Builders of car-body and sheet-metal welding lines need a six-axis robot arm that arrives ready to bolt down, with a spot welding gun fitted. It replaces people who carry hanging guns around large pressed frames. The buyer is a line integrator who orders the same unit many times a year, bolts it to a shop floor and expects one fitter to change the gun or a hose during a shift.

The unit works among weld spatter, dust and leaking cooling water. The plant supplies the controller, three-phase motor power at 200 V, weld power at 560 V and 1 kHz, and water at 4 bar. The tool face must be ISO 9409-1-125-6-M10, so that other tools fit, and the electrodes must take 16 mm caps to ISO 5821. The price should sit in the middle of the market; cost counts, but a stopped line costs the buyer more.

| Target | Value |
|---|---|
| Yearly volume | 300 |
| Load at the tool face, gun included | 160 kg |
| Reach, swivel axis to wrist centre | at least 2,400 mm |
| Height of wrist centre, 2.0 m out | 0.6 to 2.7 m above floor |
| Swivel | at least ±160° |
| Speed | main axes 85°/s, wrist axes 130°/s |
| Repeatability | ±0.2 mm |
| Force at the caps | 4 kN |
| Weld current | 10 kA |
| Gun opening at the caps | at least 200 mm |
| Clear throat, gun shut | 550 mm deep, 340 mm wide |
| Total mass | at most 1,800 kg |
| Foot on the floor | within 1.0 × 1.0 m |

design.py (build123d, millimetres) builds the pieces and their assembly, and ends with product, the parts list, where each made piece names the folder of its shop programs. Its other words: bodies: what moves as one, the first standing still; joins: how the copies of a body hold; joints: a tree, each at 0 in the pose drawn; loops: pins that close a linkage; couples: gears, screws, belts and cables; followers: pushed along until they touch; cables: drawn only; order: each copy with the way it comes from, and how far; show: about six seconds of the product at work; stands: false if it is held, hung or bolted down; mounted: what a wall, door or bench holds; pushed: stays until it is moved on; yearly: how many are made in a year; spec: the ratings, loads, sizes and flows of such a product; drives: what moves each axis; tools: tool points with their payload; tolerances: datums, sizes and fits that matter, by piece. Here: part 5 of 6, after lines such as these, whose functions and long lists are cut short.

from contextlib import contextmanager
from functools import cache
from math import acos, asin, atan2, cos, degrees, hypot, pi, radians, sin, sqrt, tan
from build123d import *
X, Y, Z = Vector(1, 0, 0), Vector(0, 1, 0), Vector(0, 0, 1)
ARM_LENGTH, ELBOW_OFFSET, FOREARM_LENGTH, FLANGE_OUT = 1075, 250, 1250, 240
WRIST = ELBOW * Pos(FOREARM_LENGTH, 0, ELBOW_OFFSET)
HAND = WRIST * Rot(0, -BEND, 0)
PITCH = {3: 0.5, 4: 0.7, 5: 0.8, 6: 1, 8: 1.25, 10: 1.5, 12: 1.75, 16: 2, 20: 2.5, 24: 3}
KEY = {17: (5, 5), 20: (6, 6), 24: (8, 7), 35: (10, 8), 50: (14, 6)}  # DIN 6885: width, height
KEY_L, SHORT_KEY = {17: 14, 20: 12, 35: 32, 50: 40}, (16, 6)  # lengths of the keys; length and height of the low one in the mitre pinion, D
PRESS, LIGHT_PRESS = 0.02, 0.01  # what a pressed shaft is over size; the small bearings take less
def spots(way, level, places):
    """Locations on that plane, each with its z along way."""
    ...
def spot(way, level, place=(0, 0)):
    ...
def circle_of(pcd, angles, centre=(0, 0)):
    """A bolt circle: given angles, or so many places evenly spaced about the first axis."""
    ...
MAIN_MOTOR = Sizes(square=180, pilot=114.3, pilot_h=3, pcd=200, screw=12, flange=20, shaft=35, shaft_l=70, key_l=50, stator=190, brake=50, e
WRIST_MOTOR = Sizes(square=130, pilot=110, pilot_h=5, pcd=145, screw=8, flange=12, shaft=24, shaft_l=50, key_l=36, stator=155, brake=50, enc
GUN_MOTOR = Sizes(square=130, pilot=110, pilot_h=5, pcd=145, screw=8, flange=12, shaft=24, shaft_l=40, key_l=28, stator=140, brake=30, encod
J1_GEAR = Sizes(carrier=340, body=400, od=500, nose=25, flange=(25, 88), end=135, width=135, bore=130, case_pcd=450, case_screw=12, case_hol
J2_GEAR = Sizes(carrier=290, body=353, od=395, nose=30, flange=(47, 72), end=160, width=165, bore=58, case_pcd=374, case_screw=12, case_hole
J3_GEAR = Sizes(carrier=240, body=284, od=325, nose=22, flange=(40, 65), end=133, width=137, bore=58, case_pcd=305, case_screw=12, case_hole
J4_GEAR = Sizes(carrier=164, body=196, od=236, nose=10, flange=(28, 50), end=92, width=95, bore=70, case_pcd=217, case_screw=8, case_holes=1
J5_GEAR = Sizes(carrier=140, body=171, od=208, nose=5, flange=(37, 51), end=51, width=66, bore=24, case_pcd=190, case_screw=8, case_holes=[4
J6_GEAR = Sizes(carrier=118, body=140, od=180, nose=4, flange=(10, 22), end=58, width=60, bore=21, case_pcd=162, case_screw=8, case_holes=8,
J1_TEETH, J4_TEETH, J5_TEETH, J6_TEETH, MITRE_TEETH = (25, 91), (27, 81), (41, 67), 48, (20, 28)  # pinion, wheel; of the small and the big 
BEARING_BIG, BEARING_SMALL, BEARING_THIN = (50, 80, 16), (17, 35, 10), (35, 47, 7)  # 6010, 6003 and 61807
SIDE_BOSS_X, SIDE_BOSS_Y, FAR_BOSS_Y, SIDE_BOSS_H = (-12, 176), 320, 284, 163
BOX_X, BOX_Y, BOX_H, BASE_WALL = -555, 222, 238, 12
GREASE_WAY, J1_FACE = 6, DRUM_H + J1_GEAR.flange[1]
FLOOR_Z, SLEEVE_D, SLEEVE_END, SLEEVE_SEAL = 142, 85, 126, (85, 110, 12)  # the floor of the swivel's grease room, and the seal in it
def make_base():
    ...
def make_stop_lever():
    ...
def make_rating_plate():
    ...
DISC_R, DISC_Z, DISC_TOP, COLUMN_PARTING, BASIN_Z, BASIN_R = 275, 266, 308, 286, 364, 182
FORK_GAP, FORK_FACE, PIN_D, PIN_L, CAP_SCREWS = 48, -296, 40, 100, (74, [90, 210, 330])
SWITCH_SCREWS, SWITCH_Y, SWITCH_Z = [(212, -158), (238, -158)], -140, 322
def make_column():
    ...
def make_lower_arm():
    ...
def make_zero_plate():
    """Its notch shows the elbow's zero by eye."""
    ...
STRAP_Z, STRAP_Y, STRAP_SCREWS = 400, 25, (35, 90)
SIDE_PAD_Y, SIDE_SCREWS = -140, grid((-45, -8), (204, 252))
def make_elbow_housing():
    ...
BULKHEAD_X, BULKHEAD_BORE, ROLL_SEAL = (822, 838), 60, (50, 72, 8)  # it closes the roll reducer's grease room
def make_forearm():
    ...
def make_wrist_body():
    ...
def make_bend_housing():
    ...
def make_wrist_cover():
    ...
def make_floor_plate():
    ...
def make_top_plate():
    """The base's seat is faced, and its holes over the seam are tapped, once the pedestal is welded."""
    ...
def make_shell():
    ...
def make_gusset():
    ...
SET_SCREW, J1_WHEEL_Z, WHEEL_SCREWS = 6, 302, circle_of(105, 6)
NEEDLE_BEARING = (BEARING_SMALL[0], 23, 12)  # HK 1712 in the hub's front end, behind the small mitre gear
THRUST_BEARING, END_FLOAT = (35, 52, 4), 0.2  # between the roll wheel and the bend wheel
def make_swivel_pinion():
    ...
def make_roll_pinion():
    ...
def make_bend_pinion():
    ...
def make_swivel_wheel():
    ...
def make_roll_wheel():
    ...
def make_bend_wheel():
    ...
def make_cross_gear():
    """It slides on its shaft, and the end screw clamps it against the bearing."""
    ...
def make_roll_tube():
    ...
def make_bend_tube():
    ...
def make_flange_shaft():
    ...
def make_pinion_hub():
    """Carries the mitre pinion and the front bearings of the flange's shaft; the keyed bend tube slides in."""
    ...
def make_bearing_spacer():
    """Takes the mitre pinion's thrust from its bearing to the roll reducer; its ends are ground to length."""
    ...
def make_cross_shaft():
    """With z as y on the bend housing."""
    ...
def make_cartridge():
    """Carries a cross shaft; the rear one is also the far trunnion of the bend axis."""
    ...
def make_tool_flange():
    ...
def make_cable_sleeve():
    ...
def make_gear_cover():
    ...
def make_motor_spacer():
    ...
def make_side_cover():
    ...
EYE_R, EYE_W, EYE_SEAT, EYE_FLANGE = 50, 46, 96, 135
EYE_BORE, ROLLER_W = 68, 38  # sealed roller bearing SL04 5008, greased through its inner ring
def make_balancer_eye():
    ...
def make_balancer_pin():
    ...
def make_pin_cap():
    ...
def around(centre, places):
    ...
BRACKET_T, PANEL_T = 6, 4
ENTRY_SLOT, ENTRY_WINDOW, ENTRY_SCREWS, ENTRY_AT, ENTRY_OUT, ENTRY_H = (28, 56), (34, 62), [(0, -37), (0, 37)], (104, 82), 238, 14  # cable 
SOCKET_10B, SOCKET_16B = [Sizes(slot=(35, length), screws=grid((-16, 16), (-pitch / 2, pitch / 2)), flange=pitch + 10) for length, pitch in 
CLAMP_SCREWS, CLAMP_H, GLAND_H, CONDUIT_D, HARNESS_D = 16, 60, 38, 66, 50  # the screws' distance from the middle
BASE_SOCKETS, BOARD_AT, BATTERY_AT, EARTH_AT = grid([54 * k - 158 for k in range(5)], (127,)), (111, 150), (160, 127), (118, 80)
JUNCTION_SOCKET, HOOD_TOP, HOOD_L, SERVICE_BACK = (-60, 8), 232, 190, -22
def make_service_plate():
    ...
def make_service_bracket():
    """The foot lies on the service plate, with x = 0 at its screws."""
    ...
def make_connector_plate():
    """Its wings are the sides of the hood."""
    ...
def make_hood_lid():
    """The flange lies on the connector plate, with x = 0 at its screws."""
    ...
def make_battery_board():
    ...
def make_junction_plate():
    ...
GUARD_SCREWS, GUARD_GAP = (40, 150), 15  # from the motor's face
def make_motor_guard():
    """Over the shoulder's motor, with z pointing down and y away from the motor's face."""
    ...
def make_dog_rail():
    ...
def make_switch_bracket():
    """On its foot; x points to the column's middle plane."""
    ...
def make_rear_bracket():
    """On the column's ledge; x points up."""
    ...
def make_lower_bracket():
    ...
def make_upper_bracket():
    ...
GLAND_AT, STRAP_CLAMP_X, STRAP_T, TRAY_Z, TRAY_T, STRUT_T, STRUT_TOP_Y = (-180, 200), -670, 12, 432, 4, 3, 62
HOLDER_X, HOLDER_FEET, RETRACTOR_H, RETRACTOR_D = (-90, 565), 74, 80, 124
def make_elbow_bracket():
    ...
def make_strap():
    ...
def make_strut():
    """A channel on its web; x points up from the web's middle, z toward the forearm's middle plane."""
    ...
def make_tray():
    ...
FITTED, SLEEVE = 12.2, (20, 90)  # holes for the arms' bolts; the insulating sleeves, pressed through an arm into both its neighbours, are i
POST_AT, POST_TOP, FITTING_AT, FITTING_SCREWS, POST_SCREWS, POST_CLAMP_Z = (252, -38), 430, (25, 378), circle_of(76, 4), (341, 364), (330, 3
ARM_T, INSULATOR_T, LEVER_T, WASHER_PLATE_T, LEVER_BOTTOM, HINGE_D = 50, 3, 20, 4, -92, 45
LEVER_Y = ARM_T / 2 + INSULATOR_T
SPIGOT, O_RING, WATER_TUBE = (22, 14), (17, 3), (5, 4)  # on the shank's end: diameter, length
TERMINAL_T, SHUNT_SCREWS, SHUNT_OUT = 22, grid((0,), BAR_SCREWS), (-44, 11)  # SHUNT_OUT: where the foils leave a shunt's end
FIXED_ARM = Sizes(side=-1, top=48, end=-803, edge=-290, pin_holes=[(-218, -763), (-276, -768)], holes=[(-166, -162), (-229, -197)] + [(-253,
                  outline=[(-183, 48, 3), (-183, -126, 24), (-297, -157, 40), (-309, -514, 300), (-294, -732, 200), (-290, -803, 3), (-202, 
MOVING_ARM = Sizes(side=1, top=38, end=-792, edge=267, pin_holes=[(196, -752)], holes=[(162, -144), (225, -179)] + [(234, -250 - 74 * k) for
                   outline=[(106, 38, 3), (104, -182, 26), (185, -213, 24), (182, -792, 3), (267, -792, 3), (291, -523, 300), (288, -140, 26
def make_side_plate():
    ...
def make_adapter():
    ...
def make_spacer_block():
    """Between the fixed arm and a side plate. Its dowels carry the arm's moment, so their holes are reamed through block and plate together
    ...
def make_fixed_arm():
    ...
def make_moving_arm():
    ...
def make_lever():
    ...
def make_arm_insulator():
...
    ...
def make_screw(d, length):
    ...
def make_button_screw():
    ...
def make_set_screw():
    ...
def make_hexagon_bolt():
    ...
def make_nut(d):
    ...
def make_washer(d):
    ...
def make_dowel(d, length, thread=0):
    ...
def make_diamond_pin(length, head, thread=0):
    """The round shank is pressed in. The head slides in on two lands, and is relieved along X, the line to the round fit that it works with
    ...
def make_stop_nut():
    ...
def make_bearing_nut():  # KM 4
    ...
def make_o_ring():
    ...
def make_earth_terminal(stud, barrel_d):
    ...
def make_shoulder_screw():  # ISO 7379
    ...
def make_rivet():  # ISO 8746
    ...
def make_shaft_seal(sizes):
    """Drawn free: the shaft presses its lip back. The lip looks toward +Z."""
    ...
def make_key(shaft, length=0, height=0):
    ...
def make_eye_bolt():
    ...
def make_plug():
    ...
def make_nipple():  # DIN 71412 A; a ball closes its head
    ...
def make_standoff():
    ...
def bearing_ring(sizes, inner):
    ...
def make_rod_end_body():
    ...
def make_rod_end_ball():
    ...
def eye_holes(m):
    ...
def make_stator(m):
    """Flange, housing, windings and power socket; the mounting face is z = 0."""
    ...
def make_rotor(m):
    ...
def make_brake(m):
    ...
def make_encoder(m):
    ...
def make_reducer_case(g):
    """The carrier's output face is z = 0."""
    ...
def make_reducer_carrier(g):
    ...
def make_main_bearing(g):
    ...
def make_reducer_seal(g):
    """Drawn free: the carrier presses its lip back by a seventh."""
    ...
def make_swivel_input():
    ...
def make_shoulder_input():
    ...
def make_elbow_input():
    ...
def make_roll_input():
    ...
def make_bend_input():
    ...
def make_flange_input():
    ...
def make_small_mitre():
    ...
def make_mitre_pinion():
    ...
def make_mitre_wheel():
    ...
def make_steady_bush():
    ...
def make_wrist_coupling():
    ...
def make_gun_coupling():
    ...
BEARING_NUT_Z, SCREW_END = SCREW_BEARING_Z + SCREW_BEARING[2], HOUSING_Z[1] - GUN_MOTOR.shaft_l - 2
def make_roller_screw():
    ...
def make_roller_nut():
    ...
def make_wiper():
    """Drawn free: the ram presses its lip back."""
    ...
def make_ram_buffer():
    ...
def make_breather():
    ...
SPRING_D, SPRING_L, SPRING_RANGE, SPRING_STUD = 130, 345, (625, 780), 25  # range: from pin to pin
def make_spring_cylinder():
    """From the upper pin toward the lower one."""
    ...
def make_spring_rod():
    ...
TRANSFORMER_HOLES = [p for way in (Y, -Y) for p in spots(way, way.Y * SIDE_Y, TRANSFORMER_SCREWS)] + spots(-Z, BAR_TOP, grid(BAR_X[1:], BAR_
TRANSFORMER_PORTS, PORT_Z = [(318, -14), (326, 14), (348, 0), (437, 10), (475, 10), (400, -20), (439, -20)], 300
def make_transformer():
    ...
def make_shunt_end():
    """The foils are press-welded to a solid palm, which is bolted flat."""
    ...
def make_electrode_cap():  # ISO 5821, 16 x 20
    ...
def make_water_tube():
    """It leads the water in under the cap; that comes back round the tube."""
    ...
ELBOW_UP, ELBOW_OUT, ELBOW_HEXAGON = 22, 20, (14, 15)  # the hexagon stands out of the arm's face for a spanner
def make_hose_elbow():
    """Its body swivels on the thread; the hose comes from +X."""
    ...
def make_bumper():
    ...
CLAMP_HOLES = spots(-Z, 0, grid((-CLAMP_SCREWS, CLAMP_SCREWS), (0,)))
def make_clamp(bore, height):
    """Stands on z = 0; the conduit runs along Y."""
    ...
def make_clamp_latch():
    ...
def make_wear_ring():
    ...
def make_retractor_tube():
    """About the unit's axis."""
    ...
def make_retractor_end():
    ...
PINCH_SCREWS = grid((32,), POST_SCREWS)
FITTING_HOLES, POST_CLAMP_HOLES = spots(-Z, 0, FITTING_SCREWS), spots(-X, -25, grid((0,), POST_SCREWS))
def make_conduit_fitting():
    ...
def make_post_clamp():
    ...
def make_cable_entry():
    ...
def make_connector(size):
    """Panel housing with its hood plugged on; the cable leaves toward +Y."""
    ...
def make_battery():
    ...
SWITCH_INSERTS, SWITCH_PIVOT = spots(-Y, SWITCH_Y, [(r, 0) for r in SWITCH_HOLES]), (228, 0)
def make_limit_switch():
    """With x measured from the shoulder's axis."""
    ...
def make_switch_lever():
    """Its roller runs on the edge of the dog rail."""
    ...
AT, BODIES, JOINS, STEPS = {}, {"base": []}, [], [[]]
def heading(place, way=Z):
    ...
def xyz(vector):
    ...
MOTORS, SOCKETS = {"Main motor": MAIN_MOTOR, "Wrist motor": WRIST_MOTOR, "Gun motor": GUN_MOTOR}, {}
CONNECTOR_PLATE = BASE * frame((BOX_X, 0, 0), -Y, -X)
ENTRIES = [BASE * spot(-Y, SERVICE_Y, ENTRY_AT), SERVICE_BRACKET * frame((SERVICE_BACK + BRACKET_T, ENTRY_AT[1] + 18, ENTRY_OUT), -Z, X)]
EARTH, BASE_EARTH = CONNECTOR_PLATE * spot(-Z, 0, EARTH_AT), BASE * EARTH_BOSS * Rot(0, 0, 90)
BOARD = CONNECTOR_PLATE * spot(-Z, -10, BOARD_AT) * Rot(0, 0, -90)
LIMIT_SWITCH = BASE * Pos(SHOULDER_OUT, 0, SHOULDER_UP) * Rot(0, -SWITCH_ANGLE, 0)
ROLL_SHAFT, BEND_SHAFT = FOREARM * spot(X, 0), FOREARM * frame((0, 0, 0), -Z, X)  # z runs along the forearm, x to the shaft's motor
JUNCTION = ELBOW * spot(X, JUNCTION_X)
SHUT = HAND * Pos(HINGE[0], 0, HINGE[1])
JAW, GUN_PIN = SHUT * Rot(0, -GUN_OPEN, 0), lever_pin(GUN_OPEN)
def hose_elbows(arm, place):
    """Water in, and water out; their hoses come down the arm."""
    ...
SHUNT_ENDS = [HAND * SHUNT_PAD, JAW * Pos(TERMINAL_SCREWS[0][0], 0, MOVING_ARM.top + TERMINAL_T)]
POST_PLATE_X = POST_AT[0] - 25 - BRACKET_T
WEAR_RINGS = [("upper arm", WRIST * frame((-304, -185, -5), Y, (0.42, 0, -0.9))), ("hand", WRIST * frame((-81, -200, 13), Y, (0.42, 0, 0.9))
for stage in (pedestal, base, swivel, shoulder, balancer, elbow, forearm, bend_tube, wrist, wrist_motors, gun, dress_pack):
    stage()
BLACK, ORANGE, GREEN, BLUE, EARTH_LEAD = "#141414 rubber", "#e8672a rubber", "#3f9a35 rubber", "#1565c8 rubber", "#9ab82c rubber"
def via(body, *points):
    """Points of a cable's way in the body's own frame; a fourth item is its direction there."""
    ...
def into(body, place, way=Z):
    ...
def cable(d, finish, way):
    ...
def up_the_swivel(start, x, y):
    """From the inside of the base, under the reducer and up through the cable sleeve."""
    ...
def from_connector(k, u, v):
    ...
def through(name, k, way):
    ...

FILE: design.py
def robot_cables():
    (swivel_power, swivel_signal), (shoulder_power, shoulder_signal) = SOCKETS["swivel"], SOCKETS["shoulder"]
    sleeve = via("column", (-215, -36, 452, -X), (-335, -135, 428), (-345, -260, 415), (-270, -345, 412)) + through("Harness clamp", 0, 1) + via("column", (60, -372, 450)) + via("lower arm", (-19, -384, 22), (66, -388, 138))
    sleeve += through("Harness clamp", 1, -1) + via("lower arm", (6, -402, 720)) + through("Harness clamp", 2, -1) + via("lower arm", (-51, -400, 1273), (-49, -360, 1463), (-11, -270, 1589), (58, -170, 1508)) + through("End clamp", 0, 1)
    branch = lambda *points: via("upper arm", (GLAND_AT[0] - 30, SIDE_PAD_Y + GLAND_H, GLAND_AT[1]), *points)
    on_board = lambda way, u: into("base", BOARD * spot(way, 10, (u, 0)))
    harness = up_the_swivel(from_connector(3, 0, -14), -23, 0)
    return [
        cable(30, BLACK, harness + via("column", (-110, -32, 456), (-215, -36, 452, -X))),
        cable(14, BLACK, from_connector(2, 0, -14) + harness[1:2]),
        cable(12, BLACK, from_connector(4, 0, -14) + harness[1:2]),
        cable(HARNESS_D, BLACK, sleeve),
        cable(14, BLACK, up_the_swivel(from_connector(0, 0, 4), -19, 24) + via("column", (14, 84, 450), (40, 190, 495), (20, 222, 534)) + into(*swivel_power)),
        cable(14, BLACK, up_the_swivel(from_connector(1, 0, 4), -4, 31) + via("column", (35, 66, 520), (95, 205, 612)) + into(*shoulder_power)),
        cable(7, BLACK, up_the_swivel(from_connector(4, 0, 22), 9, 33) + via("column", (42, 85, 520), (30, 190, 620)) + into(*swivel_signal)),
        cable(7, BLACK, up_the_swivel(from_connector(4, 0, 12), 18, 29) + via("column", (52, 46, 560), (110, 300, 632)) + into(*shoulder_signal)),
        cable(7, BLACK, up_the_swivel(from_connector(4, 0, 2), -8, -31) + via("column", (-60, -42, 410), (-215, -36, 410), (-245, -90, 430), (-178, -140, 450), (-110, -175, 420), (-14, -196, 380), (110, -190, 345)) + into("column", LIMIT_SWITCH * spot(-X, 284, (SWITCH_Y + 15, 0)))),
        cable(6, EARTH_LEAD, into("base", EARTH * spot(-X, -26, (0, 4))) + via("base", (BOX_X + 30, -40, 76), (BOX_X + 30, 70, 76)) + into("base", CONNECTOR_PLATE * spot(Z, 0, around(BASE_SOCKETS[0], [(10, -36)])[0]))),
        cable(8, EARTH_LEAD, into("base", BASE_EARTH * spot(-X, -26, (0, 5.3))) + via("base", (-62, -420, 62), (-48, -530, 92)) + into("base", ENTRIES[1] * Pos(0, -20, -BRACKET_T))),
        cable(14, BLACK, branch((-225, -120, 70), (-215, -60, -30), (-175, 40, -130), (-70, 130, -200), (-8, 192, -175)) + into(*SOCKETS["elbow"][0])),
        cable(7, BLACK, branch((-240, -115, 70), (-235, -50, -45), (-170, 110, -80), (-70, 262, -108), (-10, 290, -106)) + into(*SOCKETS["elbow"][1])),
        cable(10, BLACK, branch((-250, -100, 70), (-250, 0, -20), (-279, 120, 60)) + into(*SOCKETS["roll"][0])),
        cable(10, BLACK, branch((-240, -120, 70), (-265, -70, -20), (-279, -15, -15)) + into(*SOCKETS["bend"][0])),
        cable(10, BLACK, branch((-290, -135, 235), (-345, -125, 250)) + into(*SOCKETS["flange"][0])),
        cable(7, BLACK, branch((-300, -100, 90), (-345, 0, 10), (-372, 125, 100)) + into(*SOCKETS["roll"][1])),
        cable(7, BLACK, branch((-300, -110, 80), (-360, -45, 15)) + into(*SOCKETS["bend"][1])),
        cable(7, BLACK, branch((-330, -115, 210), (-435, -105, 248)) + into(*SOCKETS["flange"][1])),
        cable(4, BLACK, into("base", CONNECTOR_PLATE * spot(-Z, -24, BATTERY_AT)) + via("base", (BOX_X + 46, -BOARD_AT[0] - 22, BOARD_AT[1] + 12)) + on_board(-Z, 26)),
        cable(4, BLACK, on_board(Z, -26) + via("base", (BOX_X + 40, 24 - BOARD_AT[0], BOARD_AT[1] - 36)) + into("base", CONNECTOR_PLATE * spot(Z, 0, around(BASE_SOCKETS[4], [(10, -24)])[0]))),
    ]


# Two cores for the weld current and their earth, two water hoses, the gun motor's power and its encoder: diameter, finish, place across the bundle
LINES = [(16, BLACK, -6, -16), (16, BLACK, 11, -14), (16, BLACK, 0, 0), (14, BLACK, 16, 5), (14, BLACK, 3, 17), (14, ORANGE, -15, 9), (9, GREEN, -19, -5)]

def conduits():
    rear = via("column", (-300, -40, 505, (-1, -0.3, -0.3)), (-420, -160, 410), (-425, -300, 345), (-359, -400, 352)) + through("Conduit clamp", 0, 1) + via("column", (77, -446, 433))
    rear += via("lower arm", (19, -462, 32), (97, -468, 140)) + through("Conduit clamp", 1, -1) + via("lower arm", (14, -486, 720)) + through("Conduit clamp", 2, -1)
    rear += via("lower arm", (-100, -446, 1510), (-128, -350, 1836), (-98, -230, 2004), (-34, -90, 1988)) + through("Conduit clamp", 3, -1)
    level, rings = TRAY_Z + TRAY_T + RETRACTOR_H, [into(f"wear ring {k}", place) for k, (_, place) in enumerate(WEAR_RINGS, 1)]
    front = via("upper arm", (-150, 152, 450, -X), (-220, 152, 450, -X), (-271, 133, 460), (-292, 88, 483), (-271, 44, 506), (-220, STRAP_Y, level, X), (HOLDER_X[0] - 30, STRAP_Y, level, X), (HOLDER_X[1] + 25, STRAP_Y, level, X), (FOREARM_LENGTH - 445, -80, ELBOW_OFFSET + 169)) + rings[0]
    front += via("wrist", (-251, -197, -104), (-184, -201, -120), (-116, -201, -73)) + rings[1] + rings[2] + into("hand", WEAR_RINGS[2][1] * Pos(0, 0, 24))
    front += via("gun", (62, -3, 363), (POST_PLATE_X - 90, *FITTING_AT, X)) + into("gun", HAND * spot(X, POST_PLATE_X - 30, FITTING_AT))
    bundle = via("base", (ENTRY_AT[0], -SIDE_BOSS_Y, ENTRY_AT[1], Y), (84, -215, 52), (42, -100, 26), (16, 0, SLEEVE_END - 14, Z)) + via("column", (16, 0, BASIN_Z + 6, Z), (-110, -28, 504), (-300, -40, 505, (-1, -0.3, -0.3)))
    return [cable(CONDUIT_D, BLACK, rear), cable(CONDUIT_D, BLACK, front), cable(44, BLACK, bundle)]  # the seven lines run on inside these three


def process_cables():
    ports, cables = [HAND * spot(-Z, PORT_Z, at) for at in TRANSFORMER_PORTS], []
    for k, (d, finish, u, v) in enumerate(LINES):
        cables.append(cable(d, finish, into("base", ENTRIES[1] * Pos(0.35 * v, u, 0)) + via("base", (60 - u, -480 + 1.5 * u, 92 + v)) + into("base", ENTRIES[0] * Pos(0.35 * v, u, 0), -Z)))
        cables.append(cable(d, finish, via("upper arm", (STRAP_CLAMP_X + 19, STRAP_Y + u, STRAP_Z - CLAMP_H + v, X), (-420, u - 24, 372 + v), (-130, 1.2 * u - 34, 406 + 0.6 * v, X), (140, 1.2 * u - 34, 406 + 0.6 * v, X), (330, u, 386 + v), (640, u + 10, 372 + v),
                                             (740 - v, 40 + u, 368 + v), (800 - 1.3 * v, 60 + u, 440), (715, 105 + u, 500 - v), (400, 152 + u, 455 - v), (-150, 152 + u, 450 - v, -X))))
        way = via("gun", *[(POST_PLATE_X + x, FITTING_AT[0] + u, FITTING_AT[1] + v, X) for x in (-30, BRACKET_T)], (330, 62 + u / 3, 320 + v), (500, 58 + u / 3, 268 + v), (580 + v / 2, 16 + u, 290), (584 - v, u - 8, 420), (515 - v / 2, u - 8, 522 - v))
        if k < 3:
            way += via("gun", (412, u, 560 - v), (338 + 8 * k, u, 490)) + into("gun", ports[k])
        elif k < 5:
            way += via("gun", (450, 10, 520), (427 + 16 * (k - 3), 10, 455)) + into("gun", ports[k])
        else:
            way += via("gun", (444, -45 - v, 520), (384, -45 - v, 498), (337, -45, 442 - v), (324, -48, 365 + v), (380, -55, 316, (1, 0, -0.45)))
        cables.append(cable(d, finish, way))
    power, signal = SOCKETS["gun"]
    cables += [cable(8, "#c42a22 rubber", into("gun", ports[5], -Z) + via("gun", (402, -20, 430), (416, -20, 466), (434, -20, 410)) + into("gun", ports[6])),
               cable(44, "#e6e4de rubber", via("gun", (378, -55, 317), (482, -55, 274), (576, -52, 234))),
               cable(10, BLACK, via("gun", (576, -52, 234), (612, -76, 262), (640, -74, 325)) + via("actuator", (10, -72, 254), (54, -70, 266)) + into(power[0], power[1] * spot(-X, 22, (0, 10)))),
               cable(7, BLACK, via("gun", (576, -46, 238), (606, -70, 268), (636, -70, 334)) + via("actuator", (0, -72, 285), (56, -56, 332), (90, -22, 348)) + into(*signal)),
               cable(9, GREEN, into("upper arm", JUNCTION * spot(Y, JUNCTION_SOCKET[1] + 54, (JUNCTION_SOCKET[0], 62 + PANEL_T))) + via("upper arm", (228, -105, 240), (240, -92, 360), (268, -66, TRAY_Z, Z)))]
    for v in (-12, 12):
        start, end = [place * Pos(SHUNT_OUT[0], side * v, SHUNT_OUT[1]) for place, side in zip(SHUNT_ENDS, (-1, 1))]
        cables.append(cable(20, "copper", into("gun", start, -X) + via("gun", (434, v, -122)) + via("jaw", (58, v, 54)) + into("jaw", end, X)))
    for k in range(2):
        s = 14 * k
        feeds = (via("gun", (470 + s, 45, 176, -Z), (466 + s, 50, -60), (380, 50 + s, -125), (284, 38 + s, -126), (244, 38 + s, -175, -Z), (244, 38 + s, -300)),
                 via("gun", (505 + s, -45, 176, -Z), (520 + s, -35, 0), (546 + s, -20, -82), (575 + s, 30, -110), (590 + s, 84, -170)) + via("jaw", (165 + s, 86, -100)))
        for feed, (body, arm, place) in zip(feeds, (("gun", FIXED_ARM, SHUT), ("jaw", MOVING_ARM, JAW))):
            run = [(body, (place * Pos(u + s - 7, 36, v)).position, None) for u, v in arm.holes[1:-1]]
            cables.append(cable(12, BLUE, feed + run + into(body, hose_elbows(arm, place)[k] * spot(-X, ELBOW_OUT, (0, ELBOW_UP)))))
    cables += [cable(58, BLACK, via("gun", (561, -8, 474), (547, -8, 494))), cable(32, BLACK, via("gun", (356, -47, 470), (370, -47, 486)))]  # straps round the loop
    return cables


# ---------------------------------------------------------------- what the pieces are
YELLOW, BLACK_PAINT, ZINC, STEEL, ALUMINIUM = "#f2c800 paint", "#101010 paint", "zinc steel", "steel", "aluminium"
MADE = [  # material, finish, pieces
    ("cast iron", YELLOW, ["Base"]),
    ("ductile iron", YELLOW, ["Column", "Lower arm", "Wrist body", "Bend housing", "Balancer eye"]),
    ("aluminium A356", YELLOW, ["Elbow housing", "Forearm", "Wrist cover"]),
    ("aluminium A356", ALUMINIUM, ["Actuator housing"]),
    ("brass C360", "brass", ["Water head"]),
    ("case-hardening steel 16MnCr5", STEEL, ["Swivel pinion", "Swivel wheel", "Roll pinion", "Roll wheel", "Bend pinion", "Bend wheel", "Cross gear", "Balancer pin"]),
    ("steel C45", STEEL, ["Roll tube", "Bend tube", "Cross shaft", "Cartridge", "Bearing spacer", "Tool flange", "Pin spacer", "Cable sleeve", "Pinion hub"]),
    ("bearing steel 100Cr6", STEEL, ["Flange shaft"]),
    ("structural steel S355", ZINC, ["Stop lever"]),
    ("aluminium 5052-H32", ALUMINIUM, ["Rating plate", "Zero plate", "Slot cover"]),
    ("alloy steel 42CrMo4", STEEL, ["Hinge pin", "Lever pin", "Trunnion"]),
    ("aluminium 6061-T6", "#8a7a52 anodised aluminium", ["Ram"]),
    ("steel C45", YELLOW, ["Pin cap"]),
    ("mild steel S235", BLACK_PAINT, ["Floor plate", "Top plate", "Shell", "Gusset", "Service plate", "Connector plate", "Hood lid", "Motor guard", "Junction plate", "Dog rail", "Switch bracket", "Rear bracket", "Lower bracket", "Upper bracket", "Elbow bracket", "Fixed shield", "Moving shield"]),
    ("mild steel S235", YELLOW, ["Side cover"]),
    ("mild steel S235", ZINC, ["Service bracket", "Strap", "Strut", "Tray", "Washer plate", "Post", "Post plate"]),
    ("aluminium 6061-T6", YELLOW, ["Gear cover"]),
    ("aluminium 6061-T6", ALUMINIUM, ["Motor spacer", "Side plate", "Adapter", "Spacer block", "Lever"]),
    ("aluminium 7075-T6", ALUMINIUM, ["Fixed arm", "Moving arm"]),
    ("copper CuCr1Zr", "copper", ["Electrode holder"]),
    ("copper", "copper", ["Bus bar", "Terminal block"]),
    ("phenolic laminate", "#6b4a26 plastic", ["Arm insulator", "Lever insulator"]),
    ("FR4", "green plastic", ["Battery board"]),
]


def threads(places, d, depth, male=False, pitch=None):
    return [{"male": male, "d": d, "pitch": pitch or PITCH[d], "from": xyz(place.position), "to": xyz((place * Pos(0, 0, -depth)).position)} for place in places]


def bought(name, grams, finish=STEEL, material="steel", tapped=()):
    return {"bought": name, "grams": round(grams, 1 if grams < 10 else None), "finish": finish, "material": material, **({"threads": tapped} if tapped else {})}


TORQUE = {"Main motor": 37.6, "Wrist motor": 12, "Gun motor": 9.55}  # rated, N m; three times as much for a moment
# The reducers' rated torque (N m) and mass (kg), as catalogues give them for these sizes; in speeding up they bear OVERLOAD times as much.
REDUCERS = {"Swivel": (J1_GEAR, 4900, 110), "Shoulder": (J2_GEAR, 7000, 102), "Elbow": (J3_GEAR, 4900, 57), "Roll": (J4_GEAR, 980, 19.5), "Bend": (J5_GEAR, 1000, 13), "Flange": (J6_GEAR, 600, 8.9)}
OVERLOAD = 2.5


def drive_pieces():
    pieces = {}
    for axis, (g, rated, kg) in REDUCERS.items():
        name, grams = f"cycloidal reducer {g.od} mm, ratio {g.ratio:g}, {rated} N m rated, {OVERLOAD * rated:g} N m in speeding up", 1000 * kg
        input_holes = {J1_GEAR: threads(spots(Z, J1_WHEEL_Z + 3 - J1_FACE, WHEEL_SCREWS), 8, 18)}.get(g, threads([spot(Y, 27.5, (0, 17))], SET_SCREW, 10) * (g in (J2_GEAR, J3_GEAR)))
        pieces[f"{axis} reducer case"] = bought(name, 0.31 * grams, YELLOW)
        pieces[f"{axis} reducer carrier"] = bought(name, 0.61 * grams, tapped=threads(spots(Z, 0, circle_of(g.out_pcd, g.out_holes)), g.out_screw, 2.2 * g.out_screw) * (g is not J5_GEAR))
        pieces[f"{axis} reducer input"] = bought(name, (0.04 if g.bore > 30 else 0.022) * grams, tapped=input_holes)
        pieces[f"{axis} main bearing"] = bought(name, 0.02 * grams)
        pieces[f"{axis} reducer seal"] = bought(name, 0.004 * grams, "black rubber", "rubber NBR")
    for kind, kg, rating in (("Main motor", 27, "5.9 kW at 1500 rpm"), ("Wrist motor", 12, "2.5 kW at 2000 rpm"), ("Gun motor", 10, "2 kW at 2000 rpm")):
        for part, share, finish in (("stator", 0.55, BLACK_PAINT), ("rotor", 0.27, STEEL), ("brake", 0.15, BLACK_PAINT), ("encoder", 0.03, BLACK_PAINT)):
            pieces[f"{kind} {part}"] = bought(f"AC servo motor 200 V {rating}, {TORQUE[kind]} N m, 3000 rpm at most, with 24 V brake and absolute encoder", 1000 * kg * share, finish, tapped=threads(eye_holes(MOTORS[kind]), 8, 14) * (part == "stator"))
    for name, label, grams in (("6010", "ball bearing 6010-2RS 50x80x16", 260), ("6003", "ball bearing 6003-2RS 17x35x10", 39), ("61807", "ball bearing 61807-2RS 35x47x7", 29), ("ZKLN", "axial angular contact ball bearing ZKLN 2052-2RS 20x52x28, 26 kN dynamic", 310)):
        pieces.update({f"{name} outer ring": bought(label, 0.5 * grams), f"{name} inner ring": bought(label, 0.5 * grams)})
    return pieces


def standard_pieces():
    pieces = {name: {"bought": "ISO4762 " + name.split()[-1], "finish": YELLOW if name.startswith("Painted") else ZINC} for name in AT if "crew M" in name}
    names = {"Base bolt": "ISO4017 M20x70", "Set screw": "ISO4026 M6x10", "Button screw": "ISO7380 M8x12", "Nut M10": "ISO4032 M10", "Nut M12": "ISO4032 M12", "Lock nut": "ISO4035 M20x1.5", "Stop nut": "ISO7040 M6", "O-ring": "ORING {}x{}".format(*O_RING), "Dowel 8x24": "ISO2338 8x24", "Dowel 10x24": "ISO2338 10x24",
             **{f"Washer M{d}": f"ISO7089 M{d}" for d in (10, 12, 20)}}
    return {**pieces, **{name: {"bought": label} for name, label in names.items()}}


SPRING_NAME, SPRING_THREAD = "gas spring balancer 130 x 155 stroke, 36 kN", threads([spot(Z, EYE_SEAT)], 24, SPRING_STUD, male=True)
SCREW_NAME = "planetary roller screw 21 x 3, 45 kN dynamic"
PLASTIC, CLAMP_THREADS = dict(finish="black plastic", material="PA6"), threads(CLAMP_HOLES, 8, 14)
BOUGHT = {
    "Washer M8": bought("large washer ISO 7093 M8", 6, ZINC),
    "Washer M6": bought("extra large washer ISO 7094 M6", 5, ZINC),
    "Eye bolt": bought("eye bolt DIN 580 M24", 809, YELLOW, tapped=threads([Pos()], 24, 36, male=True)),
    "Grease plug": bought("screw plug DIN 908 M12x1.5", 12, YELLOW, tapped=threads([Pos()], 12, 12, male=True, pitch=1.5)),
    "Standoff": bought("hexagon standoff M3x10, male and female", 2, "brass", "brass", threads([Pos()], 3, 6, male=True) + threads([spot(Z, 10)], 3, 6)),
    **{f"Key {d}": bought(f"parallel key DIN 6885 A {KEY[d][0]}x{KEY[d][1]}x{KEY_L[d]}", 0.007 * KEY[d][0] * KEY[d][1] * KEY_L[d]) for d in KEY_L},
    "Short key 35": bought("low parallel key DIN 6885-3 A 10x{1}x{0}".format(*SHORT_KEY), 6.5),
    "Guard spacer": bought("spacer 8.4 x 16 x 15", 6, ALUMINIUM, "aluminium"),
    "Tray spacer": bought("spacer 8.4 x 16 x 20", 8, ALUMINIUM, "aluminium"),
    "Tie spacer": bought("spacer 10.5 x 16 x 56", 50, ZINC),
    "Insulating sleeve": bought("ground glass-epoxy tube 20 x 12.2, 90 long", 33, "#b9b57a plastic", "glass-epoxy laminate"),
    "Pull dowel": bought("dowel pin with M5 extraction thread ISO 8735 8 m6 x 24", 8),
    "Diamond pin": bought("hardened diamond locating pin 8 x 40, shank m6, head g6", 13),
    "Short diamond pin": bought("hardened diamond locating pin 8 x 24, shank m6, head g6", 7.8),
    "Diamond pull pin": bought("hardened diamond locating pin 8 x 24 with M5 extraction thread, shank m6, head g6", 6.6),
    "Shunt end": bought("laminated copper shunt 630 mm2 of 0.1 mm foils, 190 long between its press-welded ends", 390, "copper", "copper"),
    "Water tube": {**bought("PTFE tube 5 x 0.5", 5, "white plastic", "PTFE"), "flexible": True},
    "Earth terminal": bought("crimp ring terminal M6, 4-6 mm2", 2, "chrome", "copper"),
    "Earth lug": bought("crimp cable lug M8, 16 mm2", 4, "chrome", "copper"),
    **{f"Serrated washer M{d}": bought(f"serrated lock washer DIN 6798 A M{d}", {6: 0.3, 8: 0.8}[d], ZINC) for d in SERRATED},
    "Shoulder screw": bought("shoulder screw ISO 7379 16 x 20 M12", 80, "blackened steel", tapped=threads([Pos()], 12, 18, male=True)),
    "Rivet": bought("round head grooved pin ISO 8746 3x6", 0.5, ZINC),
    "Sleeve seal": bought("rotary shaft seal {}x{}x{} NBR".format(*SLEEVE_SEAL), 45, "black rubber", "rubber NBR"),
    "Roll seal": bought("rotary shaft seal {}x{}x{} NBR".format(*ROLL_SEAL), 20, "black rubber", "rubber NBR"),
    "Steady bush": bought("sintered bush 17x21x20", 16, "brass", "bronze"),
    "Needle bearing": bought("drawn cup needle roller bearing HK 1712, {}x{}x{}, 7.9 kN dynamic".format(*NEEDLE_BEARING), 12),
    "Thrust bearing": bought("needle thrust bearing AXK 3552 with two washers, 35x52x4", 28),
    "Bearing nut": bought("bearing lock nut KM 4, M20x1", 19, tapped=threads([spot(Z, 6)], 20, 6, pitch=1)),
    "Balancer bearing": bought("sealed cylindrical roller bearing SL04 5008-PP 40x68x38, 79 kN dynamic", 560),
    "Grease nipple": bought("grease nipple M6, DIN 71412 A, straight", 3.1, ZINC, tapped=threads([Pos()], 6, 5.5, male=True)),
    "Hinge bush": bought("wrapped bush 45x50x20", 54),
    "Trunnion bush": bought("wrapped bush 20x23x15", 11),
    "Ram bush": bought("wrapped bush 70x75x40", 165),
    "Wiper": bought("cased rod wiper 70x80x7/10 NBR", 25, "black rubber", "rubber NBR"),
    "Ram buffer": bought("polyurethane buffer {} x {}, 92 Shore A".format(*RAM_BUFFER), 8, "black rubber", "rubber"),
    "Breather": bought("sintered bronze breather M10x1", 8, "brass", "brass", threads([Pos()], 10, 6, male=True, pitch=1)),
    "Rod end": bought("rod end M20x1.5", 246, tapped=threads([spot(Z, ROD_END.thread - ROD_END.stud)], 20, ROD_END.thread, male=True, pitch=1.5)),
    "Rod end ball": bought("rod end M20x1.5", 94),
    "Roller screw": bought(SCREW_NAME, 540, tapped=threads([spot(Z, SCREW_END)], 20, SCREW_END + 1 - BEARING_NUT_Z, male=True, pitch=1)),
    "Roller nut": bought(SCREW_NAME, 680),
    "Small mitre gear": bought("hardened mitre gear, module 2, 20 teeth, bore 17 with keyway", 75),
    "Mitre pinion": bought("hardened mitre gear, module 2.5, 28 teeth, bore 35 with keyway for a low key", 370),
    "Mitre wheel": bought("hardened mitre gear, module 2.5, 28 teeth, bore 20 with keyway", 320),
    "Wrist coupling": bought("keyed shaft coupling 24 to 17", 610, tapped=threads([spot(Y, 22, (0, 17))], SET_SCREW, 10)),
    "Gun coupling": bought("keyed shaft coupling 24 to 20", 410, tapped=threads([spot(Y, 22, (0, 17))], SET_SCREW, 10)),
    "Gas spring cylinder": bought(SPRING_NAME, 17000, BLACK_PAINT, tapped=SPRING_THREAD),
    "Gas spring rod": bought(SPRING_NAME, 5000, "chrome", tapped=SPRING_THREAD),
    "Transformer": bought("MFDC welding transformer 560 V 1 kHz 90 kVA, water cooled", 19000, "#8f9296 paint", "copper", threads(TRANSFORMER_HOLES, 10, 20)),
    "Electrode cap": bought("electrode cap ISO 5821 16 x 20", 22, "copper", "copper"),
    "Hose elbow": bought("swivelling hose elbow M10x1 with long hexagon and 6.5 mm bore", 37, "chrome", "brass", threads([Pos()], 10, 7, male=True, pitch=1)),
    "Bumper": bought("rubber buffer 50 x 25 M10", 95, "black rubber", "rubber", threads([Pos()], 10, 13, male=True)),
    "Conduit clamp": bought("conduit clamp NW 56 with latch", 260, **PLASTIC, tapped=CLAMP_THREADS),
    "Clamp latch": bought("conduit clamp NW 56 with latch", 40, "chrome"),
    "Harness clamp": bought("conduit clamp NW 50", 170, **PLASTIC, tapped=CLAMP_THREADS),
    "End clamp": bought("conduit end clamp NW 50", 130, **PLASTIC, tapped=CLAMP_THREADS),
    "Wear ring": bought("conduit protector NW 56", 190, **PLASTIC),
    "Retractor tube": bought("conduit retractor NW 56", 3600, "#7d8083 plastic", "aluminium"),
    "Retractor end": bought("conduit retractor NW 56", 600, **PLASTIC),
    "Conduit fitting": bought("conduit end fitting NW 56", 360, **PLASTIC, tapped=threads(FITTING_HOLES, 5, 14)),
    "Post clamp": bought("tube clamp 25", 360, ALUMINIUM, "aluminium", threads(POST_CLAMP_HOLES, 6, 11) + threads(spots(-Y, 1, PINCH_SCREWS), 6, 23)),
    "Cable entry": bought("split cable entry frame", 45, **PLASTIC),
    "Motor connector": bought("heavy-duty connector size 16 B, 4 x 80 A 830 V and 2 x 16 A, keyed", 620, "#8d9094 paint", "aluminium"),
    "Wrist connector": bought("heavy-duty connector size 16 B, modular, 9 x 40 A 690 V and 12 x 10 A, keyed", 560, "#8d9094 paint", "aluminium"),
    "Connector": bought("heavy-duty connector size 10 B, 42 x 10 A 250 V, keyed", 420, "#8d9094 paint", "aluminium"),
    "Battery": bought("lithium battery 3.6 V 2.4 Ah in its holder, with protection", 50, **PLASTIC),
    "Limit switch": bought("limit switch 24 V 2 A with adjustable roller lever", 140, **PLASTIC, tapped=threads(SWITCH_INSERTS, 5, 12)),
    "Switch lever": bought("limit switch 24 V 2 A with adjustable roller lever", 40, "blackened steel"),
}


# ---------------------------------------------------------------- axes
MOTOR_SPEED, SCREW_LEAD, WELD_FORCE = 18000, 3, 4000  # degrees a second; mm a turn; N
SWIVEL_STAGE, ROLL_STAGE, BEND_STAGE = [wheel / pinion for pinion, wheel in (J1_TEETH, J4_TEETH, J5_TEETH)]
WRIST_AXIS, HAND_AXIS, FOREARM_AXIS = WRIST * spot(-Y, 0), HAND * spot(X, 0), ROLL_SHAFT


def joint(name, parent, body, place, limits=None, kind="hinge", **words):
    return {"name": name, "type": kind, "on": parent, "moves": body, "at": xyz(place.position), "axis": xyz(heading(place)), **({"range": xyz(limits)} if limits else {}), **words}


def spindle(body, parent, place):
    return joint(body, parent, body, place)


def couple(follows, drive, ratio, first, second, **words):
    return {"follows": follows, "drive": drive, "ratio": round(ratio, 6), "between": [first, second], **words}


def drive(name, motor_copy, ratio, efficiency, **words):
    """ratio: the motor's degrees for a degree or a mm. The rating is the motor's or the reducer's, whichever is less; the amplifier limits the peak."""
    kind, k = motor_copy.split("-")
    rated = TORQUE[kind] * efficiency * (1000 * radians(ratio) if name == "ram" else ratio)
    rated = min(rated, REDUCERS[name.title()][1]) if name.title() in REDUCERS else rated
    return {"joint": name, "by": [f"{kind} stator-{k}", f"{kind} rotor-{k}"], "rated": int(rated), "peak": int(OVERLOAD * rated), "speed": round(MOTOR_SPEED / ratio), "brake": True, **words}


GUN_DRIVE = drive("ram", "Gun motor-1", 360 / SCREW_LEAD, 0.84)  # 4 kN at the caps ask 12.9 kN, which is 77 % of its rated force


def cooling(arm, place):
    inlet, outlet = [xyz((elbow * Pos(ELBOW_OUT - 3, 0, ELBOW_UP)).position) for elbow in hose_elbows(arm, place)]
    return {"of": "water", "bar": 4, "in": inlet, "out": outlet, "bore": WATER_TUBE[1]}


if __name__ == "__main__":
    assembly = Compound(children=[
        AT["Floor plate"][0] * make_floor_plate(),  # Floor plate-1
        *[at * make_shell() for at in AT["Shell"]],  # Shell
        *[at * make_gusset() for at in AT["Gusset"]],  # Gusset
        AT["Top plate"][0] * make_top_plate(),  # Top plate-1
        AT["Base"][0] * make_base(),  # Base-1
        *[at * make_washer(20) for at in AT["Washer M20"]],  # Washer M20
        *[at * make_hexagon_bolt() for at in AT["Base bolt"]],  # Base bolt
        *[at * make_eye_bolt() for at in AT["Eye bolt"]],  # Eye bolt
        *[at * make_plug() for at in AT["Grease plug"]],  # Grease plug
        AT["Serrated washer M8"][0] * ring(*SERRATED[8]),  # Serrated washer M8-1
        AT["Earth lug"][0] * make_earth_terminal(8, 9),  # Earth lug-1
        *[at * make_screw(8, 16) for at in AT["Screw M8x16"]],  # Screw M8x16
        *[at * make_rating_plate() for at in AT["Rating plate"]],  # Rating plate
        *[at * make_rivet() for at in AT["Rivet"]],  # Rivet
        AT["Sleeve seal"][0] * make_shaft_seal(SLEEVE_SEAL),  # Sleeve seal-1
        AT["Stop lever"][0] * make_stop_lever(),  # Stop lever-1
        AT["Shoulder screw"][0] * make_shoulder_screw(),  # Shoulder screw-1
        AT["Connector plate"][0] * make_connector_plate(),  # Connector plate-1
        *[at * make_connector(SOCKET_16B) for at in AT["Motor connector"]],  # Motor connector
        *[at * make_screw(4, 10) for at in AT["Screw M4x10"]],  # Screw M4x10
        AT["Wrist connector"][0] * make_connector(SOCKET_16B),  # Wrist connector-1
        *[at * make_connector(SOCKET_10B) for at in AT["Connector"]],  # Connector
        AT["Serrated washer M6"][0] * ring(*SERRATED[6]),  # Serrated washer M6-1
        AT["Earth terminal"][0] * make_earth_terminal(6, 6.5),  # Earth terminal-1
        *[at * make_screw(6, 16) for at in AT["Screw M6x16"]],  # Screw M6x16
        *[at * make_stop_nut() for at in AT["Stop nut"]],  # Stop nut
        *[at * make_standoff() for at in AT["Standoff"]],  # Standoff
        AT["Battery board"][0] * make_battery_board(),  # Battery board-1
        *[at * make_screw(3, 6) for at in AT["Screw M3x6"]],  # Screw M3x6
        AT["Battery"][0] * make_battery(),  # Battery-1
        *[at * make_screw(4, 8) for at in AT["Screw M4x8"]],  # Screw M4x8
        *[at * make_screw(6, 12) for at in AT["Screw M6x12"]],  # Screw M6x12
        AT["Hood lid"][0] * make_hood_lid(),  # Hood lid-1
        AT["Service plate"][0] * make_service_plate(),  # Service plate-1
        AT["Service bracket"][0] * make_service_bracket(),  # Service bracket-1
        *[at * make_screw(6, 20) for at in AT["Screw M6x20"]],  # Screw M6x20
        *[at * make_cable_entry() for at in AT["Cable entry"]],  # Cable entry
        *[at * make_screw(5, 20) for at in AT["Screw M5x20"]],  # Screw M5x20
        AT["Swivel reducer case"][0] * make_reducer_case(J1_GEAR),  # Swivel reducer case-1
        AT["Swivel reducer carrier"][0] * make_reducer_carrier(J1_GEAR),  # Swivel reducer carrier-1
        *[at * make_main_bearing(J1_GEAR) for at in AT["Swivel main bearing"]],  # Swivel main bearing
        AT["Swivel reducer seal"][0] * make_reducer_seal(J1_GEAR),  # Swivel reducer seal-1
        AT["Swivel reducer input"][0] * make_swivel_input(),  # Swivel reducer input-1
        *[at * make_screw(12, 70) for at in AT["Painted screw M12x70"]],  # Painted screw M12x70
        AT["Swivel wheel"][0] * make_swivel_wheel(),  # Swivel wheel-1
        *[at * make_screw(8, 35) for at in AT["Screw M8x35"]],  # Screw M8x35
        AT["Column"][0] * make_column(),  # Column-1
        *[at * make_screw(16, 110) for at in AT["Painted screw M16x110"]],  # Painted screw M16x110
        *[at * make_screw(16, 100) for at in AT["Painted screw M16x100"]],  # Painted screw M16x100
        AT["Cable sleeve"][0] * make_cable_sleeve(),  # Cable sleeve-1
        *[at * make_screw(5, 12) for at in AT["Screw M5x12"]],  # Screw M5x12
        *[at * make_stator(MAIN_MOTOR) for at in AT["Main motor stator"]],  # Main motor stator
        *[at * make_brake(MAIN_MOTOR) for at in AT["Main motor brake"]],  # Main motor brake
        *[at * make_encoder(MAIN_MOTOR) for at in AT["Main motor encoder"]],  # Main motor encoder
        *[at * make_rotor(MAIN_MOTOR) for at in AT["Main motor rotor"]],  # Main motor rotor
        AT["Swivel pinion"][0] * make_swivel_pinion(),  # Swivel pinion-1
        *[at * make_set_screw() for at in AT["Set screw"]],  # Set screw
        *[at * make_screw(12, 35) for at in AT["Screw M12x35"]],  # Screw M12x35
        *[at * make_bumper() for at in AT["Bumper"]],  # Bumper
        AT["Shoulder reducer case"][0] * make_reducer_case(J2_GEAR),  # Shoulder reducer case-1
        AT["Shoulder reducer carrier"][0] * make_reducer_carrier(J2_GEAR),  # Shoulder reducer carrier-1
        *[at * make_main_bearing(J2_GEAR) for at in AT["Shoulder main bearing"]],  # Shoulder main bearing
        AT["Shoulder reducer seal"][0] * make_reducer_seal(J2_GEAR),  # Shoulder reducer seal-1
        *[at * make_screw(12, 45) for at in AT["Painted screw M12x45"]],  # Painted screw M12x45
        *[at * make_diamond_pin(40, 18) for at in AT["Diamond pin"]],  # Diamond pin
        AT["Shoulder reducer input"][0] * make_shoulder_input(),  # Shoulder reducer input-1
        AT["Lower arm"][0] * make_lower_arm(),  # Lower arm-1
        AT["Dog rail"][0] * make_dog_rail(),  # Dog rail-1
        AT["Zero plate"][0] * make_zero_plate(),  # Zero plate-1
        *[at * make_screw(5, 10) for at in AT["Screw M5x10"]],  # Screw M5x10
        *[at * make_screw(12, 65) for at in AT["Painted screw M12x65"]],  # Painted screw M12x65
        AT["Switch bracket"][0] * make_switch_bracket(),  # Switch bracket-1
        AT["Limit switch"][0] * make_limit_switch(),  # Limit switch-1
        AT["Switch lever"][0] * make_switch_lever(),  # Switch lever-1
        *[at * make_screw(5, 16) for at in AT["Screw M5x16"]],  # Screw M5x16
        *[at * ring(8.4, 16, GUARD_GAP) for at in AT["Guard spacer"]],  # Guard spacer
        AT["Motor guard"][0] * make_motor_guard(),  # Motor guard-1
        *[at * make_screw(8, 30) for at in AT["Screw M8x30"]],  # Screw M8x30
        AT["Gas spring rod"][0] * make_spring_rod(),  # Gas spring rod-1
        AT["Gas spring cylinder"][0] * make_spring_cylinder(),  # Gas spring cylinder-1
        *[at * make_balancer_eye() for at in AT["Balancer eye"]],  # Balancer eye
        *[at * ring(PIN_D, EYE_BORE, ROLLER_W) for at in AT["Balancer bearing"]],  # Balancer bearing
        *[at * make_balancer_pin() for at in AT["Balancer pin"]],  # Balancer pin
        *[at * make_pin_cap() for at in AT["Pin cap"]],  # Pin cap
        *[at * make_nipple() for at in AT["Grease nipple"]],  # Grease nipple
        *[at * make_screw(8, 25) for at in AT["Painted screw M8x25"]],  # Painted screw M8x25
        *[at * make_screw(8, 20) for at in AT["Painted screw M8x20"]],  # Painted screw M8x20
        AT["Elbow housing"][0] * make_elbow_housing(),  # Elbow housing-1
        AT["Elbow reducer case"][0] * make_reducer_case(J3_GEAR),  # Elbow reducer case-1
        AT["Elbow reducer carrier"][0] * make_reducer_carrier(J3_GEAR),  # Elbow reducer carrier-1
        *[at * make_main_bearing(J3_GEAR) for at in AT["Elbow main bearing"]],  # Elbow main bearing
        AT["Elbow reducer seal"][0] * make_reducer_seal(J3_GEAR),  # Elbow reducer seal-1
        AT["Elbow reducer input"][0] * make_elbow_input(),  # Elbow reducer input-1
        *[at * make_screw(12, 40) for at in AT["Screw M12x40"]],  # Screw M12x40
        *[at * make_screw(12, 55) for at in AT["Painted screw M12x55"]],  # Painted screw M12x55
        AT["Roll tube"][0] * make_roll_tube(),  # Roll tube-1
        *[at * bearing_ring(BEARING_BIG, inner=False) for at in AT["6010 outer ring"]],  # 6010 outer ring
        *[at * bearing_ring(BEARING_BIG, inner=True) for at in AT["6010 inner ring"]],  # 6010 inner ring
        *[at * make_key(50) for at in AT["Key 50"]],  # Key 50
        AT["Roll wheel"][0] * make_roll_wheel(),  # Roll wheel-1
        AT["Forearm"][0] * make_forearm(),  # Forearm-1
        *[at * make_screw(10, 45) for at in AT["Painted screw M10x45"]],  # Painted screw M10x45
        AT["Roll seal"][0] * make_shaft_seal(ROLL_SEAL),  # Roll seal-1
        AT["Roll reducer case"][0] * make_reducer_case(J4_GEAR),  # Roll reducer case-1
        AT["Roll reducer carrier"][0] * make_reducer_carrier(J4_GEAR),  # Roll reducer carrier-1
        *[at * make_main_bearing(J4_GEAR) for at in AT["Roll main bearing"]],  # Roll main bearing
        AT["Roll reducer seal"][0] * make_reducer_seal(J4_GEAR),  # Roll reducer seal-1
        AT["Roll reducer input"][0] * make_roll_input(),  # Roll reducer input-1
        *[at * make_screw(8, 40) for at in AT["Painted screw M8x40"]],  # Painted screw M8x40
        AT["Junction plate"][0] * make_junction_plate(),  # Junction plate-1
        AT["Bend tube"][0] * make_bend_tube(),  # Bend tube-1
        *[at * make_steady_bush() for at in AT["Steady bush"]],  # Steady bush
        AT["61807 outer ring"][0] * bearing_ring(BEARING_THIN, inner=False),  # 61807 outer ring-1
        AT["61807 inner ring"][0] * bearing_ring(BEARING_THIN, inner=True),  # 61807 inner ring-1
        *[at * make_key(35) for at in AT["Key 35"]],  # Key 35
        AT["Thrust bearing"][0] * ring(THRUST_BEARING[0] + 0.06, *THRUST_BEARING[1:]),  # Thrust bearing-1
        AT["Bend wheel"][0] * make_bend_wheel(),  # Bend wheel-1
        AT["Wrist body"][0] * make_wrist_body(),  # Wrist body-1
        AT["Pinion hub"][0] * make_pinion_hub(),  # Pinion hub-1
        AT["Short key 35"][0] * make_key(35, *SHORT_KEY),  # Short key 35-1
        AT["Mitre pinion"][0] * make_mitre_pinion(),  # Mitre pinion-1

        AT["Needle bearing"][0] * ring(*NEEDLE_BEARING),  # Needle bearing-1
        *[at * bearing_ring(BEARING_SMALL, inner=False) for at in AT["6003 outer ring"]],  # 6003 outer ring
        *[at * bearing_ring(BEARING_SMALL, inner=True) for at in AT["6003 inner ring"]],  # 6003 inner ring
        AT["Flange shaft"][0] * make_flange_shaft(),  # Flange shaft-1
        *[at * make_key(17) for at in AT["Key 17"]],  # Key 17
        *[at * make_small_mitre() for at in AT["Small mitre gear"]],  # Small mitre gear
        AT["Bearing spacer"][0] * make_bearing_spacer(),  # Bearing spacer-1
        AT["Bend housing"][0] * make_bend_housing(),  # Bend housing-1
        AT["Bend reducer case"][0] * make_reducer_case(J5_GEAR),  # Bend reducer case-1
        AT["Bend reducer carrier"][0] * make_reducer_carrier(J5_GEAR),  # Bend reducer carrier-1
        *[at * make_main_bearing(J5_GEAR) for at in AT["Bend main bearing"]],  # Bend main bearing
        AT["Bend reducer seal"][0] * make_reducer_seal(J5_GEAR),  # Bend reducer seal-1
        AT["Bend reducer input"][0] * make_bend_input(),  # Bend reducer input-1
        AT["Mitre wheel"][0] * make_mitre_wheel(),  # Mitre wheel-1
        *[at * make_screw(10, 70) for at in AT["Screw M10x70"]],  # Screw M10x70
        AT["Wrist cover"][0] * make_wrist_cover(),  # Wrist cover-1
        *[at * make_screw(8, 50) for at in AT["Painted screw M8x50"]],  # Painted screw M8x50
        *[at * make_screw(6, 10) for at in AT["Painted screw M6x10"]],  # Painted screw M6x10
        *[at * make_cross_shaft() for at in AT["Cross shaft"]],  # Cross shaft
        *[at * make_cartridge() for at in AT["Cartridge"]],  # Cartridge
        *[at * make_cross_gear() for at in AT["Cross gear"]],  # Cross gear
        *[at * make_washer(6) for at in AT["Washer M6"]],  # Washer M6
        AT["Side cover"][0] * make_side_cover(),  # Side cover-1
        *[at * make_screw(5, 12) for at in AT["Painted screw M5x12"]],  # Painted screw M5x12
        AT["Flange reducer case"][0] * make_reducer_case(J6_GEAR),  # Flange reducer case-1
        AT["Flange reducer carrier"][0] * make_reducer_carrier(J6_GEAR),  # Flange reducer carrier-1
        *[at * make_main_bearing(J6_GEAR) for at in AT["Flange main bearing"]],  # Flange main bearing
        AT["Flange reducer seal"][0] * make_reducer_seal(J6_GEAR),  # Flange reducer seal-1
        AT["Flange reducer input"][0] * make_flange_input(),  # Flange reducer input-1
        AT["Tool flange"][0] * make_tool_flange(),  # Tool flange-1
        *[at * make_screw(8, 25) for at in AT["Screw M8x25"]],  # Screw M8x25
        *[at * make_screw(10, 40) for at in AT["Painted screw M10x40"]],  # Painted screw M10x40
        *[at * make_dowel(8, 24) for at in AT["Dowel 8x24"]],  # Dowel 8x24
        AT["Short diamond pin"][0] * make_diamond_pin(24, 13),  # Short diamond pin-1
        AT["Gear cover"][0] * make_gear_cover(),  # Gear cover-1
        *[at * make_screw(8, 30) for at in AT["Painted screw M8x30"]],  # Painted screw M8x30
        *[at * make_stator(WRIST_MOTOR) for at in AT["Wrist motor stator"]],  # Wrist motor stator
        *[at * make_brake(WRIST_MOTOR) for at in AT["Wrist motor brake"]],  # Wrist motor brake
        *[at * make_encoder(WRIST_MOTOR) for at in AT["Wrist motor encoder"]],  # Wrist motor encoder
        *[at * make_rotor(WRIST_MOTOR) for at in AT["Wrist motor rotor"]],  # Wrist motor rotor
        AT["Roll pinion"][0] * make_roll_pinion(),  # Roll pinion-1
        AT["Bend pinion"][0] * make_bend_pinion(),  # Bend pinion-1
        AT["Motor spacer"][0] * make_motor_spacer(),  # Motor spacer-1
        AT["Wrist coupling"][0] * make_wrist_coupling(),  # Wrist coupling-1
        *[at * make_screw(8, 110) for at in AT["Screw M8x110"]],  # Screw M8x110
        AT["Dowel 10x24"][0] * make_dowel(10, 24),  # Dowel 10x24-1
        AT["Adapter"][0] * make_adapter(),  # Adapter-1
        *[at * make_screw(10, 50) for at in AT["Screw M10x50"]],  # Screw M10x50
        *[at * make_side_plate() for at in AT["Side plate"]],  # Side plate
        *[at * make_spacer_block() for at in AT["Spacer block"]],  # Spacer block
        *[at * make_arm_insulator() for at in AT["Arm insulator"]],  # Arm insulator
        AT["Fixed arm"][0] * make_fixed_arm(),  # Fixed arm-1
        *[at * make_water_head() for at in AT["Water head"]],  # Water head
        *[at * make_electrode_holder() for at in AT["Electrode holder"]],  # Electrode holder
        *[at * make_o_ring() for at in AT["O-ring"]],  # O-ring
        *[at * make_water_tube() for at in AT["Water tube"]],  # Water tube
        *[at * make_electrode_cap() for at in AT["Electrode cap"]],  # Electrode cap
        *[at * make_screw(10, 40) for at in AT["Screw M10x40"]],  # Screw M10x40
        *[at * make_hose_elbow() for at in AT["Hose elbow"]],  # Hose elbow
        *[at * ring(FITTED, SLEEVE[0] + PRESS, SLEEVE[1]) for at in AT["Insulating sleeve"]],  # Insulating sleeve
        AT["Bus bar"][0] * make_bus_bar(),  # Bus bar-1
        *[at * make_screw(10, 25) for at in AT["Screw M10x25"]],  # Screw M10x25
        *[at * ring(10.5, 16, 2 * LEVER_Y) for at in AT["Tie spacer"]],  # Tie spacer
        AT["Transformer"][0] * make_transformer(),  # Transformer-1
        *[at * make_shunt_end() for at in AT["Shunt end"]],  # Shunt end
        *[at * make_washer(10) for at in AT["Washer M10"]],  # Washer M10
        *[at * make_screw(10, 30) for at in AT["Screw M10x30"]],  # Screw M10x30
        AT["Fixed shield"][0] * make_fixed_shield(),  # Fixed shield-1
        AT["Moving arm"][0] * make_moving_arm(),  # Moving arm-1
        AT["Terminal block"][0] * make_terminal_block(),  # Terminal block-1
        *[at * make_lever_insulator() for at in AT["Lever insulator"]],  # Lever insulator
        *[at * make_lever() for at in AT["Lever"]],  # Lever
        *[at * ring(HINGE_D, HINGE_D + 5, LEVER_T) for at in AT["Hinge bush"]],  # Hinge bush
        *[at * make_washer_plate() for at in AT["Washer plate"]],  # Washer plate
        AT["Hinge pin"][0] * make_hinge_pin(),  # Hinge pin-1
        *[at * make_washer(12) for at in AT["Washer M12"]],  # Washer M12
        *[at * make_screw(12, 130) for at in AT["Screw M12x130"]],  # Screw M12x130
        *[at * make_nut(12) for at in AT["Nut M12"]],  # Nut M12
        AT["Moving shield"][0] * make_moving_shield(),  # Moving shield-1
        *[at * make_dowel(8 + LIGHT_PRESS, 24, thread=5) for at in AT["Pull dowel"]],  # Pull dowel
        *[at * make_diamond_pin(24, 13, thread=5) for at in AT["Diamond pull pin"]],  # Diamond pull pin
        *[at * make_screw(12, 210) for at in AT["Screw M12x210"]],  # Screw M12x210
        *[at * make_screw(10, 210) for at in AT["Screw M10x210"]],  # Screw M10x210
        *[at * make_nut(10) for at in AT["Nut M10"]],  # Nut M10
        AT["Screw M8x12"][0] * make_screw(8, 12),  # Screw M8x12-1
        AT["Actuator housing"][0] * make_actuator_housing(),  # Actuator housing-1
        AT["Roller screw"][0] * make_roller_screw(),  # Roller screw-1
        AT["Roller nut"][0] * make_roller_nut(),  # Roller nut-1
        AT["Ram"][0] * make_ram(),  # Ram-1
        AT["Ram buffer"][0] * make_ram_buffer(),  # Ram buffer-1
        AT["ZKLN outer ring"][0] * bearing_ring(SCREW_BEARING, inner=False),  # ZKLN outer ring-1
        AT["ZKLN inner ring"][0] * bearing_ring(SCREW_BEARING, inner=True),  # ZKLN inner ring-1
        AT["Bearing nut"][0] * make_bearing_nut(),  # Bearing nut-1
        AT["Key 20"][0] * make_key(20),  # Key 20-1
        AT["Ram bush"][0] * ring(RAM_D, RAM_D + 5, BUSH_L),  # Ram bush-1
        AT["Wiper"][0] * make_wiper(),  # Wiper-1
        *[at * make_button_screw() for at in AT["Button screw"]],  # Button screw
        AT["Screw M8x10"][0] * make_screw(8, 10),  # Screw M8x10-1
        AT["Slot cover"][0] * make_slot_cover(),  # Slot cover-1
        AT["Breather"][0] * make_breather(),  # Breather-1
        AT["Gun motor stator"][0] * make_stator(GUN_MOTOR),  # Gun motor stator-1
        AT["Gun motor brake"][0] * make_brake(GUN_MOTOR),  # Gun motor brake-1
        AT["Gun motor encoder"][0] * make_encoder(GUN_MOTOR),  # Gun motor encoder-1
        AT["Gun motor rotor"][0] * make_rotor(GUN_MOTOR),  # Gun motor rotor-1
        AT["Gun coupling"][0] * make_gun_coupling(),  # Gun coupling-1
        *[at * ring(20, 23, 15) for at in AT["Trunnion bush"]],  # Trunnion bush
        AT["Lock nut"][0] * make_nut(20),  # Lock nut-1
        AT["Rod end"][0] * make_rod_end_body(),  # Rod end-1
        AT["Rod end ball"][0] * make_rod_end_ball(),  # Rod end ball-1
        *[at * make_screw(6, 25) for at in AT["Screw M6x25"]],  # Screw M6x25
        *[at * make_trunnion() for at in AT["Trunnion"]],  # Trunnion
        *[at * make_pin_spacer() for at in AT["Pin spacer"]],  # Pin spacer
        AT["Lever pin"][0] * make_lever_pin(),  # Lever pin-1
        AT["Washer M8"][0] * make_washer(8),  # Washer M8-1
        AT["Post"][0] * make_post(),  # Post-1
        AT["Post clamp"][0] * make_post_clamp(),  # Post clamp-1
        *[at * make_screw(6, 40) for at in AT["Screw M6x40"]],  # Screw M6x40
        AT["Post plate"][0] * make_post_plate(),  # Post plate-1
        AT["Conduit fitting"][0] * make_conduit_fitting(),  # Conduit fitting-1
        AT["Rear bracket"][0] * make_rear_bracket(),  # Rear bracket-1
        *[at * make_clamp(HARNESS_D, CLAMP_H) for at in AT["Harness clamp"]],  # Harness clamp
        *[at * make_clamp(CONDUIT_D, CLAMP_H) for at in AT["Conduit clamp"]],  # Conduit clamp
        *[at * make_clamp_latch() for at in AT["Clamp latch"]],  # Clamp latch
        *[at * make_screw(10, 20) for at in AT["Screw M10x20"]],  # Screw M10x20
        AT["Lower bracket"][0] * make_lower_bracket(),  # Lower bracket-1
        AT["Upper bracket"][0] * make_upper_bracket(),  # Upper bracket-1
        AT["Elbow bracket"][0] * make_elbow_bracket(),  # Elbow bracket-1
        AT["End clamp"][0] * make_clamp(HARNESS_D, GLAND_H),  # End clamp-1
        AT["Strap"][0] * make_strap(),  # Strap-1
        *[at * ring(8.4, 16, TRAY_Z - STRAP_Z - STRAP_T) for at in AT["Tray spacer"]],  # Tray spacer
        *[at * make_strut() for at in AT["Strut"]],  # Strut
        AT["Tray"][0] * make_tray(),  # Tray-1
        *[at * make_screw(8, 50) for at in AT["Screw M8x50"]],  # Screw M8x50
        AT["Retractor tube"][0] * make_retractor_tube(),  # Retractor tube-1
        *[at * make_retractor_end() for at in AT["Retractor end"]],  # Retractor end
        *[at * make_wear_ring() for at in AT["Wear ring"]],  # Wear ring
    ])

product = {
    "name": "Six-axis spot welding robot with servo gun",
    "yearly": 300,
    "pieces": {**{name: {"folder": name.lower().replace(" ", "_"), "material": material, "finish": finish} for material, finish, names in MADE for name in names}, **drive_pieces(), **standard_pieces(), **BOUGHT},
    "bodies": BODIES,
    "joins": JOINS,
